We supply service parts for a 5.9 litre, six-cylinder turbo diesel that starts badly in hard frost.
We need an electric intake air grid heater that warms the air before and during a cold start.

1. Volume: 20,000 a year.
2. It sits as a spacer between the intake elbow and the manifold cover, with a gasket on each face. Both engine flanges measure 98 x 96 mm with 9 mm corner radii. Four M8 bolts pass through at 80 mm (along the 98 side) by 78 mm.
3. The two faces are 37 mm apart, within 0.2 mm. Nothing may stand above either face.
4. Supply is 24 V. Give at least 2 kW and draw no more than 110 A at that voltage.
5. One heat lasts up to 30 s. Three may follow each other with 90 s pauses, at worst in still air. The engine has the relay, the timer and the fuse link.
6. Seen along the air flow, at least 3,600 mm² must stay open.
7. Boost reaches 2 bar gauge. No air may leak out through the heater.
8. Two cables, feed and return, arrive at the same 96 mm side. Their lugs fit M6 studs, are up to 2 mm thick and are tightened with 4 N m. The joints must stay tight without retightening, and each must stand a 200 N sideways pull on the lug.
9. Terminals may stand out 25 mm from the flange on the cable side and 15 mm on the opposite side. Everything else stays within the flange outline.
10. Both poles are insulated from the engine, with at least 0.8 mm between any live piece and earthed metal.
11. Nothing may rattle, cold or at full heat.
12. Mass: 0.7 kg at most.

The designer's answer:

## What 24 V and 37 mm ask for

At 24 V, 2 kW means 0.288 ohm at most, and 110 A means 0.218 ohm at least. I aim near the middle, at 0.26 ohm.

The other loads are 2 bar on the walls, 4 N m and 200 N on each cable stud, and heat. A metal leg 74 mm long that warms by 880 K grows 74 x 880 x 15e-6 = 1.0 mm. That growth settles how the element is held.

## Two ribbons on edge, in series

Flat strip standing on edge gives much hot surface and little blockage. Folded to and fro at 4.65 mm pitch, 0.9 mm strip covers 19 percent of the grid. Two ribbons, one above the other, fit the height: each is 11 mm tall, with 3.5 mm between them.

| Choice | Option | Worked out | Result |
| --- | --- | --- | --- |
| Circuit | One ribbon, 11 x 0.45 | 2,230 W on 217 cm² = 10 W/cm² | Twice the surface load |
| | Two in parallel, 11 x 0.225 | A quarter of the thickness, 1/64 of the leg stiffness | Too limp to press on |
| | **Two in series, 11 x 0.9** | 2,230 W on 451 cm² = 4.9 W/cm² | Chosen |
| Support | Fixed blocks, no play | 1 mm of growth bows a leg by about 5 mm; the gap is 3.75 mm | Legs can touch |
| | Fixed blocks with 1 mm play | Loose when cold | Rattles |
| | **Sprung blocks** | Each side yields 0.5 mm | Chosen |
| Body | Die casting | 1° of draft over 37 mm tapers each side by 0.65 mm | More to mill off for parallel recesses |
| | **Slice of extrusion** | Same section from face to face | Chosen |

Each ribbon crosses from the left wall to the right. In series, a link on the right wall joins them, so both cables end on the left.

Between its bolts a ribbon is 947 mm long. In FeCrAl strip of 1.35 ohm mm²/m that is 1.35 x 0.947 / 9.9 = 0.129 ohm. Two make 0.258 ohm: 93 A and 2.23 kW.

The alloy on the stock line is what must be ordered. A 430 strip (about 0.6 ohm mm²/m) would bend and fit the same way, but draw 209 A. Every heater therefore has its resistance measured.

## Holding red-hot legs without rattle

On each side a steatite block takes the ribbon loops in two staggered rows of six pockets. It slides in a stainless channel, pushed by a wave spring. One tall holder per side serves both ribbons; a holder for each ribbon would double the channels and springs.

The spring acts as a beam of 23 N/mm. With 1.6 mm of preload it gives 37 N cold, and 48 N after 0.5 mm of growth. Its bent middle lies on the channel, which the frame cools, and only its crests touch the ceramic. Shared by 22 legs, 48 N is 0.2 MPa of compression. Bending governs: 2.2 N x 2.3 mm at a loop gives up to 3.4 MPa. Whether the strip creeps under that at 900 °C and lets the preload fade has to be worked out from its creep data; if it does, the springs must be softer.

The channel's lips stop the block in a loose holder. In the heater, the block stands 0.7 mm behind them, so the spring presses on the ribbons. Two catches on the channel's back snap into a groove in the frame. The holder is 36.4 mm tall and has 0.1 mm of play each way in the groove, so it stays 0.2 mm below both faces, or 0.1 mm in a frame of 36.8 mm. The groove must be centred more closely than that.

## Getting current through a pressurised wall

Each M6 bolt has its head inside and its nuts outside, so a nut that works loose falls outside the intake. A ceramic sleeve centres the bolt in a 9 mm hole. Mica washers insulate both sides of the wall. The sleeve is 6 mm long in a 6.5 mm wall, so it carries no clamp load. Silicone sealant fills the hole against boost.

The clamp nut takes 9 N m, about 9 / (0.2 x 0.006) = 7.5 kN. Friction at the two micas then holds the stud against 2 x 0.1 x 7,500 x 5.8 mm = 8.7 N m, twice the cable nut's torque.

A thin conical washer under each cable nut keeps the lug pressed as it beds in. It has about 0.35 mm of spring, to be confirmed on the supplier's sheet. Its rim is 12.5 mm across and an M6 lug's palm can be narrower, so a plain 14 mm washer lies between them. The lug itself sits on the clamp nut.

The legs leave 16 mm in front of a bolt, too little to push in one that is 26 or 36 mm overall. So the bolts go in first, and the ribbon ends have slots, open at the top, that slide up over them.

## Pieces and how they are made at 20,000 a year

| Piece | Material | Process | What it asks of the shape |
| --- | --- | --- | --- |
| Frame | Aluminium 6063-T6 | Hollow extrusion, sawn, milled, drilled | One section throughout, round corners |
| Ribbon, 2 | FeCrAl 0Cr23Al5 | Slit strip, slotted and folded | Inside radius 1.9 mm, two thicknesses |
| Channel, 2 | Stainless 304, 0.8 mm | Progressive die | One thickness; end tabs folded after the block is in |
| Wave spring, 2 | Spring steel 301, 0.5 mm | Blanked, formed on a multi-slide | Formed 1.6 mm higher than it sits |
| Link | Brass C260, nickel plated | Blanked | Flat, round ends |
| Insulator, 2 | Steatite | Bought, pressed and fired to drawing | Room around it for firing scatter |
| Sleeves, mica washers, M6 bolts, nuts, washers | Steatite, mica, steel | Bought | Bolts of 30 and 20 mm |

## Building it from the inside out

1. Bed the sleeves in sealant in the frame.
2. Put the inner washers, link and micas on the bolts. Push the bolts out through the sleeves, leaving the heads 1.2 mm back.
3. Lay a spring in each channel, slide in the insulator and fold the tabs.
4. Seat both ribbons between the two holders.
5. Squeeze this pack and push it up from the manifold face until the slots surround the bolts and the catches snap. The catches need 0.9 mm of squeeze beyond the fitted position; the springs allow 3.0 mm.
6. Fit the outer micas, washers and clamp nuts before the sealant skins, holding each head.
7. Measure resistance and insulation, and give a short pulse of power.
8. Add the lug washers, cones and cable nuts.

## Check against the brief

| Need | Verdict |
| --- | --- |
| 1 Volume | Processes chosen for 20,000; tooling not costed |
| 2 Flange | Met: 98 x 96 mm, R9, 9 mm holes on 80 x 78 mm |
| 3 Faces | Met: 37 mm by milling; holders 0.1 mm below at worst, with the groove centred |
| 4 Power | Current met: 93 A. Power met at nominal size: 2.23 kW cold, about 2.1 kW hot. Strip scatter can use up that 5 percent, so heaters above 0.258 x 2.1 / 2 = 0.27 ohm cold must be rejected; a hot measurement has to confirm this limit |
| 5 Heats | To be tested; estimates are 900 °C at most for the ribbons and 450 °C at the pockets |
| 6 Open area | Met: passage 5,500, less legs 650, tails 230 and terminals 420 = 4,200 mm² |
| 7 Boost | Strength met: the recess wall sees 6 x 0.2 x 65² / 8 / 4.8² = 28 MPa, and 6063-T6 yields at about 170 MPa. Leakage to be tested |
| 8 Cables | Torque and lug met: 3.1 mm of stud is left for the lug. Pull met: 200 N x 10.5 mm = 2.1 N m, and the clamped joint opens near 18 N m. Lasting tightness to be tested |
| 9 Projection | Met: 20.6 and 10.6 mm |
| 10 Insulation | Met: 1.0 mm at the micas and behind the link |
| 11 Rattle | Sprung at 37 to 48 N along the legs; across them friction holds the play. To be tested |
| 12 Mass | Met: 0.57 kg. A steel frame alone would weigh about 0.67 kg |

The heater has no cut-out of its own and the fuse link has to carry 93 A, so if the relay sticks, the 300 °C sealant is at risk and the glowing ribbons can start a fire. Protection against a stuck relay is missed. Before release, the feed must get a second relay, timed independently, that breaks the current. Its place in the engine's wiring, the time after which it opens and a type that can break 110 A at 24 V have to be worked out with the buyer. The model doesn't have this relay yet.

Trade-offs, the first still open:

- Between each mounting hole and the nearby recess the gasket land is only about 2 mm wide after chamfering. The gasket's maker has to confirm that this seals 2 bar; otherwise the recesses and holders must become shorter.
- The round studs rely on clamp friction alone, so the clamp nuts' torque matters.

design.py (build123d, millimetres) builds the pieces and their assembly, and ends with product, the parts list, where each made piece names the folder of its shop programs. Its other words: bodies: what moves as one, the first standing still; joins: how the copies of a body hold; joints: a tree, each at 0 in the pose drawn; flexible: thin and springy; stops: copies that meet at the end of a range; order: each copy with the way it comes from, and how far; show: about six seconds of the product at work; stands: false if it is held, hung or bolted down; mounted: what a wall, door or bench holds; set: formed after fitting; comes_out: pulls right out; part_of: the larger machine; yearly: how many are made in a year; spec: the ratings, loads, sizes and flows of such a product.

FILE: design.py
"""Intake air grid heater, 24 V 2.2 kW: two ribbons in series, sprung between ceramic holders in an aluminium frame."""
from math import ceil, cos, pi, radians, tan

from build123d import *


# Frame: an extruded ring between the intake elbow and the manifold cover
FRAME_X, FRAME_Y, FRAME_H, FRAME_R = 98, 96, 37, 9
OPENING_X, OPENING_Y = 85, 61.5
RECESS_X, RECESS_Y = 65, 85
INSIDE_R, BOSS_R, EDGE_BREAK = 5, 2.5, 0.5
MOUNT_X, MOUNT_Y, HOLE_D = 80, 78, 9  # intake flange of the engine, clearance for M8
STUD_Y, ROW_PITCH = 15, 14.5
UPPER_Z, LOWER_Z = (FRAME_H + ROW_PITCH) / 2, (FRAME_H - ROW_PITCH) / 2
WALL = (FRAME_X - OPENING_X) / 2
GROOVE_L, GROOVE_W, GROOVE_DEPTH, GROOVE_R = 40, 5.2, 0.7, 12.5  # in the milled floor of each recess, for the holder's catches

THREAD_D, THREAD_PITCH, LONG_BOLT, SHORT_BOLT = 6, 1, 30, 20
HEX_AF, HEX_H, FLANGE_D, FLANGE_T, FLANGE_CONE = 10, 6, 14.2, 1.1, 0.9  # DIN 6921 heads and DIN 6923 nuts
CABLE_TORQUE = 4  # N m; the clamp nuts take 9 N m, 7.5 kN, which holds a stud against twice as much
WASHER_BORE, WASHER_D, WASHER_T = 6.4, 14, 1
SPRING_WASHER_T = 1.5  # DIN 6796 cone under the clamp nut, away from heat and current; drawn pressed flat
# A lighter cone under each cable nut springs 0.35 and is flat at 3 kN, so the lug stays pressed as it beds in
CABLE_CONE_D, CABLE_CONE_T = 12.5, 1  # JIS B 1251 1L; its stock diameter, drawn pressed flat
MICA_BORE, MICA_D, MICA_T = 6.2, 16, 1  # the bore centres it on the bolt
SLEEVE_BORE, SLEEVE_D, SLEEVE_L = 6.2, 8.6, WALL - 0.5  # shut in between the mica washers, and too short to take clamp load
LINK_W, LINK_T = 14, WASHER_T
LINK_SPAN = Vector(2 * STUD_Y, ROW_PITCH)

# Ribbons: 947 between the bolts is 0.129 ohm each; in series 93 A and 2.2 kW at 24 V
RIBBON_W, RIBBON_T = 11, 0.9
RIBBON_STOCK = f"FeCrAl resistance strip 0Cr23Al5, {RIBBON_W} x {RIBBON_T}, 1.35 ohm mm2/m"
LEG_PITCH, LOOPS = 4.65, 12
LOOP_Y = 37  # outside of the loops, inside their pockets
TAIL_X = LOOPS * LEG_PITCH / 2
END_X = OPENING_X / 2 - MICA_T - WASHER_T - RIBBON_T / 2
KNEE_Y, KNEE_ANGLE, KNEE_R, END_Y = 14.5, 37, 3, 26
# Each end is slotted through its top edge, as the legs leave no room to push a bolt through an eye; the holders keep it on its bolt
SLOT_W, SLOT_LEAD = 6.2, 0.8

# Holders: a wave spring in a steel channel presses a ceramic block on the loops, and gives way as the legs grow hot
CHANNEL_L, CHANNEL_H, CHANNEL_DEPTH, CHANNEL_T = 64.4, 36.4, 9.5, 0.8
CHANNEL_BEND_R, LIP, BACK_L = 1.2, 3.3, 55
CORNER = (CHANNEL_L - BACK_L) / 2
TAB_W, TAB_LEG = 12, 1.8  # a tab at each end is folded round the block
TAB_L = pi / 2 * (CORNER - CHANNEL_T / 2) + TAB_LEG
PEG_D, PEG_H, PEG_HOLE = 3, 0.45, 3.2  # two half-sheared pegs in the channel's back key the spring
CATCH_D, CATCH_PITCH = 5, 36  # two more stand outward; they ride over the frame's chamfer and snap into its groove
BLOCK_L, BLOCK_H, BLOCK_CHAMFER = 62, 33.8, 0.8  # 1 of play in the channel, for the scatter of fired ceramic
BLOCK_FACE_Y = 34.5  # 0.7 behind the lips, so that the springs press on the ribbons
BLOCK_CORNER = 2  # its back corners are cut to ride over the spring and clear the tabs
POCKET_R, POCKET_H = 3.1, RIBBON_W + 0.6
# The spring's stressed middle lies on the channel, which the frame cools; only its unstressed tips touch the hot ceramic
SPRING_W, SPRING_T, SEAT_L = 29, 0.5, 6
WING_L, WING_ANGLE, TIP_L, CREST_R, SEAT_R = 22, 4, 2, 10, 4  # as fitted
SPRING_PRELOAD = 1.6
SPRING_H = WING_L * tan(radians(WING_ANGLE)) - CREST_R * (1 / cos(radians(WING_ANGLE)) - 1) + SPRING_T
SPRING_Y = RECESS_Y / 2 - CHANNEL_T
BLOCK_T = SPRING_Y - SPRING_H - BLOCK_FACE_Y

ON_BASE = (Align.CENTER, Align.CENTER, Align.MIN)
# The four terminals as (side, y, z): the left pair takes the cables, the right pair is linked
TERMINALS = [(-1, -STUD_Y, UPPER_Z), (-1, STUD_Y, LOWER_Z), (1, STUD_Y, UPPER_Z), (1, -STUD_Y, LOWER_Z)]


def frame_section():
    with BuildSketch() as section:
        RectangleRounded(FRAME_X, FRAME_Y, FRAME_R)
        RectangleRounded(OPENING_X, OPENING_Y, INSIDE_R, mode=Mode.SUBTRACT)
        RectangleRounded(RECESS_X, RECESS_Y, INSIDE_R, mode=Mode.SUBTRACT)
        fillet(section.vertices().sort_by_distance((0, 0, 0))[:4], BOSS_R)  # the four bolt bosses
    return section.face()


def make_frame():
    with BuildPart() as frame:
        extrude(frame_section(), FRAME_H, dir=(0, 0, 1))
        with GridLocations(MOUNT_X, MOUNT_Y, 2, 2):
            Hole(HOLE_D / 2)
        chamfer(frame.faces().sort_by(Axis.Z)[0].edges() + frame.faces().sort_by(Axis.Z)[-1].edges(), EDGE_BREAK)
        with Locations(*[Plane.YZ.offset(side * OPENING_X / 2).location * Pos(y, z) for side, y, z in TERMINALS]):
            Cylinder(HOLE_D / 2, 2 * WALL, mode=Mode.SUBTRACT)
        with BuildSketch(Plane.XY.offset(FRAME_H / 2)):
            with GridLocations(0, RECESS_Y + 2 * (GROOVE_DEPTH - GROOVE_R), 1, 2):
                SlotCenterToCenter(GROOVE_L, 2 * GROOVE_R)
        extrude(amount=GROOVE_W / 2, both=True, mode=Mode.SUBTRACT)
    return frame.part


def ribbon_path(hand):
    """Middle line of a ribbon, from its left end to its right; hand 1 is the upper ribbon, -1 the lower."""
    leg_y = LOOP_Y - (LEG_PITCH + RIBBON_T) / 2
    outer_knee_y = KNEE_Y - (END_X - TAIL_X) / tan(radians(KNEE_ANGLE))
    tail = [(END_X, END_Y), (END_X, -outer_knee_y), (TAIL_X, -KNEE_Y), (TAIL_X, -leg_y)]
    with BuildLine() as path:
        for side in (-1, 1):
            FilletPolyline(*[(side * x, side * hand * y) for x, y in tail], radius=KNEE_R)
        for i in range(LOOPS):
            x, way = i * LEG_PITCH - TAIL_X, hand * (-1) ** i
            ThreePointArc((x, way * leg_y), (x + LEG_PITCH / 2, way * (leg_y + LEG_PITCH / 2)), (x + LEG_PITCH, way * leg_y))
            if i:
                Line((x, -way * leg_y), (x, way * leg_y))
    return path.wire()


def slot_mouth():
    """Outline of a slot from its bolt's middle up through the ribbon's edge, with a lead-in."""
    half, edge = SLOT_W / 2, RIBBON_W / 2
    side = [(half, 0), (half, edge - SLOT_LEAD), (half + 2 * SLOT_LEAD, edge + SLOT_LEAD)]
    return side + [(-y, z) for y, z in reversed(side)]


def make_ribbon(hand):
    path = ribbon_path(hand)
    with BuildPart() as ribbon:
        with BuildSketch(Plane(path @ 0, x_dir=(0, 0, 1), z_dir=path % 0)):
            Rectangle(RIBBON_W, RIBBON_T)
        sweep(path=path)
        for side in (-1, 1):
            with BuildSketch(Plane.YZ.offset(side * END_X)):
                with Locations((side * hand * STUD_Y, 0)):
                    Circle(SLOT_W / 2)
                    Polygon(*slot_mouth(), align=None)
            extrude(amount=RIBBON_T, both=True, mode=Mode.SUBTRACT)
    return ribbon.part


def make_upper_ribbon():
    return make_ribbon(1)


def make_lower_ribbon():
    return make_ribbon(-1)


def make_channel(folded=True):
    """The back lies on y = 0 and the lips face -y; the end tabs lie flat until the block is in."""
    with BuildPart() as channel:
        with BuildSketch(Plane.YZ):
            with Locations((-CHANNEL_DEPTH / 2, 0)):
                RectangleRounded(CHANNEL_DEPTH, CHANNEL_H, CHANNEL_BEND_R + CHANNEL_T)
                RectangleRounded(CHANNEL_DEPTH - 2 * CHANNEL_T, CHANNEL_H - 2 * CHANNEL_T, CHANNEL_BEND_R, mode=Mode.SUBTRACT)
            with Locations((-CHANNEL_DEPTH, 0)):
                Rectangle(CHANNEL_DEPTH, CHANNEL_H - 2 * LIP, mode=Mode.SUBTRACT)
        extrude(amount=CHANNEL_L / 2, both=True)
        with BuildSketch():  # cut corners clear the radii of the recess
            Polygon((BACK_L / 2, 0), (BACK_L / 2, -CHANNEL_T), (CHANNEL_L / 2, -CHANNEL_T - CORNER), (CHANNEL_L / 2, 0), align=None)
            mirror(about=Plane.YZ)
        extrude(amount=CHANNEL_H, both=True, mode=Mode.SUBTRACT)
        with BuildSketch():
            with BuildLine():
                root, tip_x = (BACK_L / 2, -CHANNEL_T / 2), (CHANNEL_L - CHANNEL_T) / 2
                if folded:
                    bend = RadiusArc(root, (tip_x, -CORNER), CORNER - CHANNEL_T / 2)
                    Line(bend @ 1, (tip_x, -CORNER - TAB_LEG))
                else:
                    PolarLine(root, TAB_L, 0)
            trace(line_width=CHANNEL_T)
            mirror(about=Plane.YZ)
        extrude(amount=TAB_W / 2, both=True)
        with Locations(Plane.XZ), GridLocations(0, ROW_PITCH, 1, 2):
            Cylinder(PEG_D / 2, CHANNEL_T + PEG_H, align=ON_BASE)
            Cylinder(PEG_D / 2, PEG_H, align=ON_BASE, mode=Mode.SUBTRACT)
        with Locations(Plane((0, -CHANNEL_T, 0), x_dir=(1, 0, 0), z_dir=(0, 1, 0))), GridLocations(CATCH_PITCH, 0, 2, 1):
            Cylinder(CATCH_D / 2, CHANNEL_T + PEG_H, align=ON_BASE)
            Cylinder(CATCH_D / 2, PEG_H, align=ON_BASE, mode=Mode.SUBTRACT)
    return channel.part


def make_insulator():
    """The pocketed face lies on y = 0; the two rows of pockets are staggered by one leg."""
    with BuildPart() as block:
        Box(BLOCK_L, BLOCK_T, BLOCK_H, align=(Align.CENTER, Align.MIN, Align.CENTER))
        chamfer(block.edges().filter_by(Axis.X), BLOCK_CHAMFER)
        with Locations(*[Location((side * BLOCK_L / 2, BLOCK_T, 0), (0, 0, 45)) for side in (-1, 1)]):
            Box(BLOCK_CORNER * 2**0.5, BLOCK_CORNER * 2**0.5, BLOCK_H, mode=Mode.SUBTRACT)
        for hand in (1, -1):
            with Locations((-hand * LEG_PITCH / 2, LOOP_Y - BLOCK_FACE_Y - POCKET_R, hand * ROW_PITCH / 2)):
                with GridLocations(2 * LEG_PITCH, 0, LOOPS // 2, 1):
                    Cylinder(POCKET_R, POCKET_H, mode=Mode.SUBTRACT)
    return block.part


def spring_path():
    """Middle line of the wave spring as fitted: the seat bears on y = 0, the two crests point to -y."""
    x, y, slope = SEAT_L / 2, -SPRING_T / 2, tan(radians(WING_ANGLE))
    half = [(x, y), (x + WING_L, y - WING_L * slope), (x + WING_L + TIP_L, y - (WING_L - TIP_L) * slope)]
    with BuildLine() as path:
        FilletPolyline(*[(-x, y) for x, y in reversed(half)], *half, radius=[CREST_R, SEAT_R, SEAT_R, CREST_R])
    return path.wire()


def make_wave_spring():
    path = spring_path()
    with BuildPart() as spring:
        with BuildSketch(Plane(path @ 0, x_dir=(0, 0, 1), z_dir=path % 0)):
            Rectangle(SPRING_W, SPRING_T)
        sweep(path=path)
        with Locations(Plane.XZ), GridLocations(0, ROW_PITCH, 1, 2):
            Hole(PEG_HOLE / 2)
    return spring.part


def make_link():
    with BuildPart() as link:
        with BuildSketch():
            SlotCenterToCenter(LINK_SPAN.length, LINK_W)
            with GridLocations(LINK_SPAN.length, 0, 2, 1):
                Circle(WASHER_BORE / 2, mode=Mode.SUBTRACT)
        extrude(amount=LINK_T)
    return link.part


def make_ring(bore, outside, height):
    with BuildPart() as ring:
        Cylinder(outside / 2, height, align=ON_BASE)
        Hole(bore / 2)
    return ring.part


def make_flanged_hexagon():
    with BuildPart() as hexagon:
        with BuildSketch():
            RegularPolygon(HEX_AF / 2, 6, major_radius=False)
        extrude(amount=HEX_H)
        Cone(HEX_AF / 2 + HEX_H * tan(radians(60)), HEX_AF / 2 - 0.2, HEX_H, align=ON_BASE, mode=Mode.INTERSECT)
        Cylinder(FLANGE_D / 2, FLANGE_T, align=ON_BASE)
        with Locations((0, 0, FLANGE_T)):
            Cone(FLANGE_D / 2, HEX_AF / 2 - 0.2, FLANGE_CONE, align=ON_BASE)
    return hexagon.part


def make_bolt(length):
    with BuildPart() as bolt:
        add(make_flanged_hexagon())
        Cylinder(THREAD_D / 2, length, align=(Align.CENTER, Align.CENTER, Align.MAX))
        chamfer(bolt.edges().sort_by(Axis.Z)[0], 0.6)
    return bolt.part


def make_flange_nut():
    with BuildPart() as nut:
        add(make_flanged_hexagon())
        Hole(THREAD_D / 2)
    return nut.part


def on_stud(terminal, x, inward=False):
    """A place on a terminal's axis, x from the heater's middle, with z pointing out through the wall."""
    side, y, z = terminal
    return Pos(side * x, y, z) * Rot(0, (-90 if inward else 90) * side, 0)


# The terminal stack, from the bolt's head outward
HEAD_X = END_X - RIBBON_T / 2
INNER_WASHER_X = END_X + RIBBON_T / 2
OUTER_WASHER_X = FRAME_X / 2 + MICA_T
CLAMP_NUT_X = OUTER_WASHER_X + WASHER_T + SPRING_WASHER_T
LUG_X = CLAMP_NUT_X + HEX_H
CABLE_NUT_X = LUG_X + WASHER_T + CABLE_CONE_T  # a cable's lug goes between the clamp nut and this washer, which carries the cone's rim
CABLE_NUT_TURNS = ceil((HEAD_X + LONG_BOLT - CABLE_NUT_X) / THREAD_PITCH)
LEFT, RIGHT = TERMINALS[:2], TERMINALS[2:]
HOLDERS = [Pos(0, 0, FRAME_H / 2) * Rot(0, 0, angle) for angle in (0, 180)]

if __name__ == "__main__":
    channel, insulator, spring = make_channel(), make_insulator(), make_wave_spring()
    long_bolt, short_bolt, nut = make_bolt(LONG_BOLT), make_bolt(SHORT_BOLT), make_flange_nut()
    washer, spring_washer = make_ring(WASHER_BORE, WASHER_D, WASHER_T), make_ring(WASHER_BORE, WASHER_D, SPRING_WASHER_T)
    cable_cone = make_ring(WASHER_BORE, CABLE_CONE_D, CABLE_CONE_T)
    mica, sleeve = make_ring(MICA_BORE, MICA_D, MICA_T), make_ring(SLEEVE_BORE, SLEEVE_D, SLEEVE_L)
    assembly = Compound(children=[
        Location((0, 0, 0)) * make_frame(),  # Frame-1
        Location((0, 0, UPPER_Z)) * make_upper_ribbon(),  # Upper ribbon-1
        Location((0, 0, LOWER_Z)) * make_lower_ribbon(),  # Lower ribbon-1
        *[h * Pos(0, RECESS_Y / 2) * channel for h in HOLDERS],  # Channel
        *[h * Pos(0, BLOCK_FACE_Y) * insulator for h in HOLDERS],  # Insulator
        *[h * Pos(0, SPRING_Y) * spring for h in HOLDERS],  # Wave spring
        Plane((INNER_WASHER_X, 0, FRAME_H / 2), x_dir=(0, LINK_SPAN.X, LINK_SPAN.Y), z_dir=(1, 0, 0)).location * make_link(),  # Link-1
        *[on_stud(t, HEAD_X, inward=True) * long_bolt for t in LEFT],  # Long bolt
        *[on_stud(t, HEAD_X, inward=True) * short_bolt for t in RIGHT],  # Short bolt
        *[on_stud(t, OUTER_WASHER_X + WASHER_T) * spring_washer for t in TERMINALS],  # Spring washer
        *[on_stud(t, (OPENING_X + WALL - SLEEVE_L) / 2) * sleeve for t in TERMINALS],  # Sleeve
        *[on_stud(t, x) * mica for x in (OPENING_X / 2 - MICA_T, FRAME_X / 2) for t in TERMINALS],  # Mica washer
        *[on_stud(t, OUTER_WASHER_X) * washer for t in TERMINALS],  # Washer
        *[on_stud(t, x) * washer for x in (INNER_WASHER_X, LUG_X) for t in LEFT],  # Washer
        *[on_stud(t, LUG_X + WASHER_T) * cable_cone for t in LEFT],  # Cable spring washer
        *[on_stud(t, CLAMP_NUT_X) * nut for t in TERMINALS],  # Flange nut
        *[on_stud(t, CABLE_NUT_X) * nut for t in LEFT],  # Flange nut
    ])


def copies(name, *numbers):
    return [f"{name}-{n}" for n in numbers]


def put(names, way, travel):
    return {"put": names, "from": way, "travel": travel}


def bought_bolt(length, grams):
    return {"bought": f"hex flange bolt M6 x {length}, full thread, class 8.8, zinc plated, DIN 6921", "material": "steel, class 8.8", "finish": "zinc steel",
            "grams": grams, "threads": [{"male": True, "d": THREAD_D, "pitch": THREAD_PITCH, "from": [0, 0, 0], "to": [0, 0, -length]}]}


TO_LEFT, TO_RIGHT, TO_FRONT, TO_BACK, DOWN = [-1, 0, 0], [1, 0, 0], [0, -1, 0], [0, 1, 0], [0, 0, -1]
BOLTS = copies("Long bolt", 1, 2) + copies("Short bolt", 1, 2)
product = {
    "name": "Intake air grid heater",
    "yearly": 20000,
    # The engine has the fuse link, the relay, the timer that ends the heat within 30 s, both gaskets and the M8 bolts
    "part_of": "diesel engine",
    "stands": False,
    "mounted": ["Frame-1"],
    "pieces": {
        "Frame": {"folder": "frame", "material": "aluminium 6063-T6", "finish": "aluminium"},
        "Upper ribbon": {"folder": "upper_ribbon", "stock": RIBBON_STOCK, "material": "stainless steel 430", "finish": "stainless steel"},
        "Lower ribbon": {"folder": "lower_ribbon", "stock": RIBBON_STOCK, "material": "stainless steel 430", "finish": "stainless steel"},
        "Channel": {"folder": "channel", "material": "stainless steel 304", "finish": "stainless steel", "set": True},
        "Wave spring": {"folder": "wave_spring", "material": "stainless spring steel 301", "finish": "stainless steel", "flexible": True},
        "Link": {"folder": "link", "material": "brass C260", "finish": "nickel"},
        # The insulator is no stock part: a ceramics works presses and fires it to this drawing
        "Insulator": {"bought": f"steatite C221 element insulator {BLOCK_L} x {BLOCK_H} x {BLOCK_T:.1f}, {LOOPS} pockets", "material": "ceramic", "finish": "#ece9e2 ceramic", "grams": 25},
        "Sleeve": {"bought": f"steatite C221 tube {SLEEVE_BORE} x {SLEEVE_D} x {SLEEVE_L:g}", "material": "ceramic", "finish": "#ece9e2 ceramic", "grams": 0.5},
        "Mica washer": {"bought": f"mica insulating washer {MICA_BORE} x {MICA_D} x {MICA_T}", "material": "mica", "finish": "#c4bc98 mica", "grams": 0.4},
        "Long bolt": bought_bolt(LONG_BOLT, 11),
        "Short bolt": bought_bolt(SHORT_BOLT, 9),
        "Spring washer": {"bought": "conical spring washer M6, DIN 6796, 6.4 x 14 x 1.5", "material": "spring steel, zinc flake", "finish": "zinc steel", "grams": 1.4},
        "Cable spring washer": {"bought": f"conical spring washer M6, JIS B 1251 1L, {WASHER_BORE} x {CABLE_CONE_D} x {CABLE_CONE_T}",
                                "material": "spring steel, zinc flake", "finish": "zinc steel", "grams": 0.7},
        "Washer": {"bought": f"plain washer M6, 200 HV, zinc plated, {WASHER_BORE} x {WASHER_D} x {WASHER_T}", "material": "zinc steel", "finish": "zinc steel", "grams": 1},
        "Flange nut": {"bought": "flange nut M6, smooth, class 8, zinc plated, DIN 6923", "material": "steel, class 8", "finish": "zinc steel", "grams": 3.8,
                       "threads": [{"male": False, "d": THREAD_D, "pitch": THREAD_PITCH, "from": [0, 0, 0], "to": [0, 0, HEX_H]}]},
    },
    # Each sleeve is bedded in 300 C silicone sealant, which fills the wall's hole and the thread in it against boost; the nuts stay dry
    "joins": [*[[f"Sleeve-{n}", other, "glue"] for n, bolt in enumerate(BOLTS, 1) for other in ("Frame-1", bolt)],
              *[[channel, "Frame-1", "snap"] for channel in copies("Channel", 1, 2)]],
    "bodies": {"frame": ["Frame-1"], "feed nut": ["Flange nut-5"], "return nut": ["Flange nut-6"]},
    "joints": [{"name": name, "type": "screw", "on": "frame", "moves": name, "at": [-CABLE_NUT_X, y, z], "axis": TO_LEFT,
                "pitch": THREAD_PITCH, "range": [0, 360 * CABLE_NUT_TURNS], "comes_out": True} for name, (_, y, z) in zip(("feed nut", "return nut"), LEFT)],
    "stops": [{"joint": "feed nut", "at": 0, "between": ["Flange nut-5", "Cable spring washer-1"]},
              {"joint": "return nut", "at": 0, "between": ["Flange nut-6", "Cable spring washer-2"]}],
    "order": [
        {"put": ["Frame-1"]},
        put(copies("Sleeve", 1, 2), TO_LEFT, 10),
        put(copies("Sleeve", 3, 4), TO_RIGHT, 10),
        *[{"group": f"stud {n}", "steps": [{"put": [f"Long bolt-{n}"]}, put([f"Washer-{n + 4}"], TO_LEFT, 35), put([f"Mica washer-{n}"], TO_LEFT, 35)]}
          for n in (1, 2)],
        *[{"put": [f"@stud {n}"], "path": [[35, 0, 0], [0, 0, 40]]} for n in (1, 2)],
        {"group": "linked studs", "steps": [{"put": ["Link-1"]}, put(copies("Short bolt", 1, 2), TO_LEFT, 25), put(copies("Mica washer", 3, 4), TO_RIGHT, 25)]},
        {"put": ["@linked studs"], "path": [[-25, 0, 0], [0, 0, 40]]},
        *[{"group": name, "steps": [{"put": [f"Channel-{n}"]}, put([f"Wave spring-{n}"], way, 12), put([f"Insulator-{n}"], TO_RIGHT, 70)]}
          for name, n, way in (("far holder", 1, TO_FRONT), ("near holder", 2, TO_BACK))],
        {"group": "pack", "steps": [{"put": ["@far holder"]}, put(["Upper ribbon-1", "Lower ribbon-1"], TO_FRONT, 10), put(["@near holder"], TO_FRONT, 10)]},
        # Sealant on the mica keeps washers and link at the wall, and the bolts stand 1.2 back, so each ribbon end meets an open gap of 2.1
        # The pack is squeezed by 1.4 to enter and by 0.9 more until its catches snap; all goes in at its fitted size
        put(["@pack"], DOWN, 40),
        *[put(copies(name, n, n + 1), way, 25) for name, first in (("Mica washer", 5), ("Washer", 1), ("Spring washer", 1), ("Flange nut", 1))
          for n, way in ((first, TO_LEFT), (first + 2, TO_RIGHT))],
        put(copies("Washer", 7, 8), TO_LEFT, 15),
        put(copies("Cable spring washer", 1, 2), TO_LEFT, 15),
        put(copies("Flange nut", 5, 6), TO_LEFT, 15),
    ],

    "show": [{"move": {"feed nut": 2160, "return nut": 2160}, "seconds": 2},
             {"move": {"feed nut": 0, "return nut": 0}, "seconds": 2},
             {"light": True, "seconds": 2}],

    "spec": {"volts": 24, "watts": 2200, "size": [None, FRAME_Y, FRAME_H], "grams": 570,
             # The insulators make no heat: their pockets reach 270 in one heat, and 450 in three heats in a row in still air
             "hot": {"Upper ribbon-1": 900, "Lower ribbon-1": 900, "Insulator-1": 450, "Insulator-2": 450},
             "loads": [{"in": "Frame-1", "bar": 2}, *[{"on": bolt, "newtons": 200, "way": [0, 0, -1], "at": [-CABLE_NUT_X, y, z]}
                                                      for bolt, (_, y, z) in zip(BOLTS, LEFT)],
                       *[{"joint": nut, "newton_metres": CABLE_TORQUE} for nut in ("feed nut", "return nut")]],
             "mates": [["Long bolt-1", "M6"], ["Long bolt-2", "M6"]],
             "flows": [{"of": "air", "bar": 2, "in": [-33, 20, FRAME_H - 1], "out": [-33, 20, 1]}]},
}
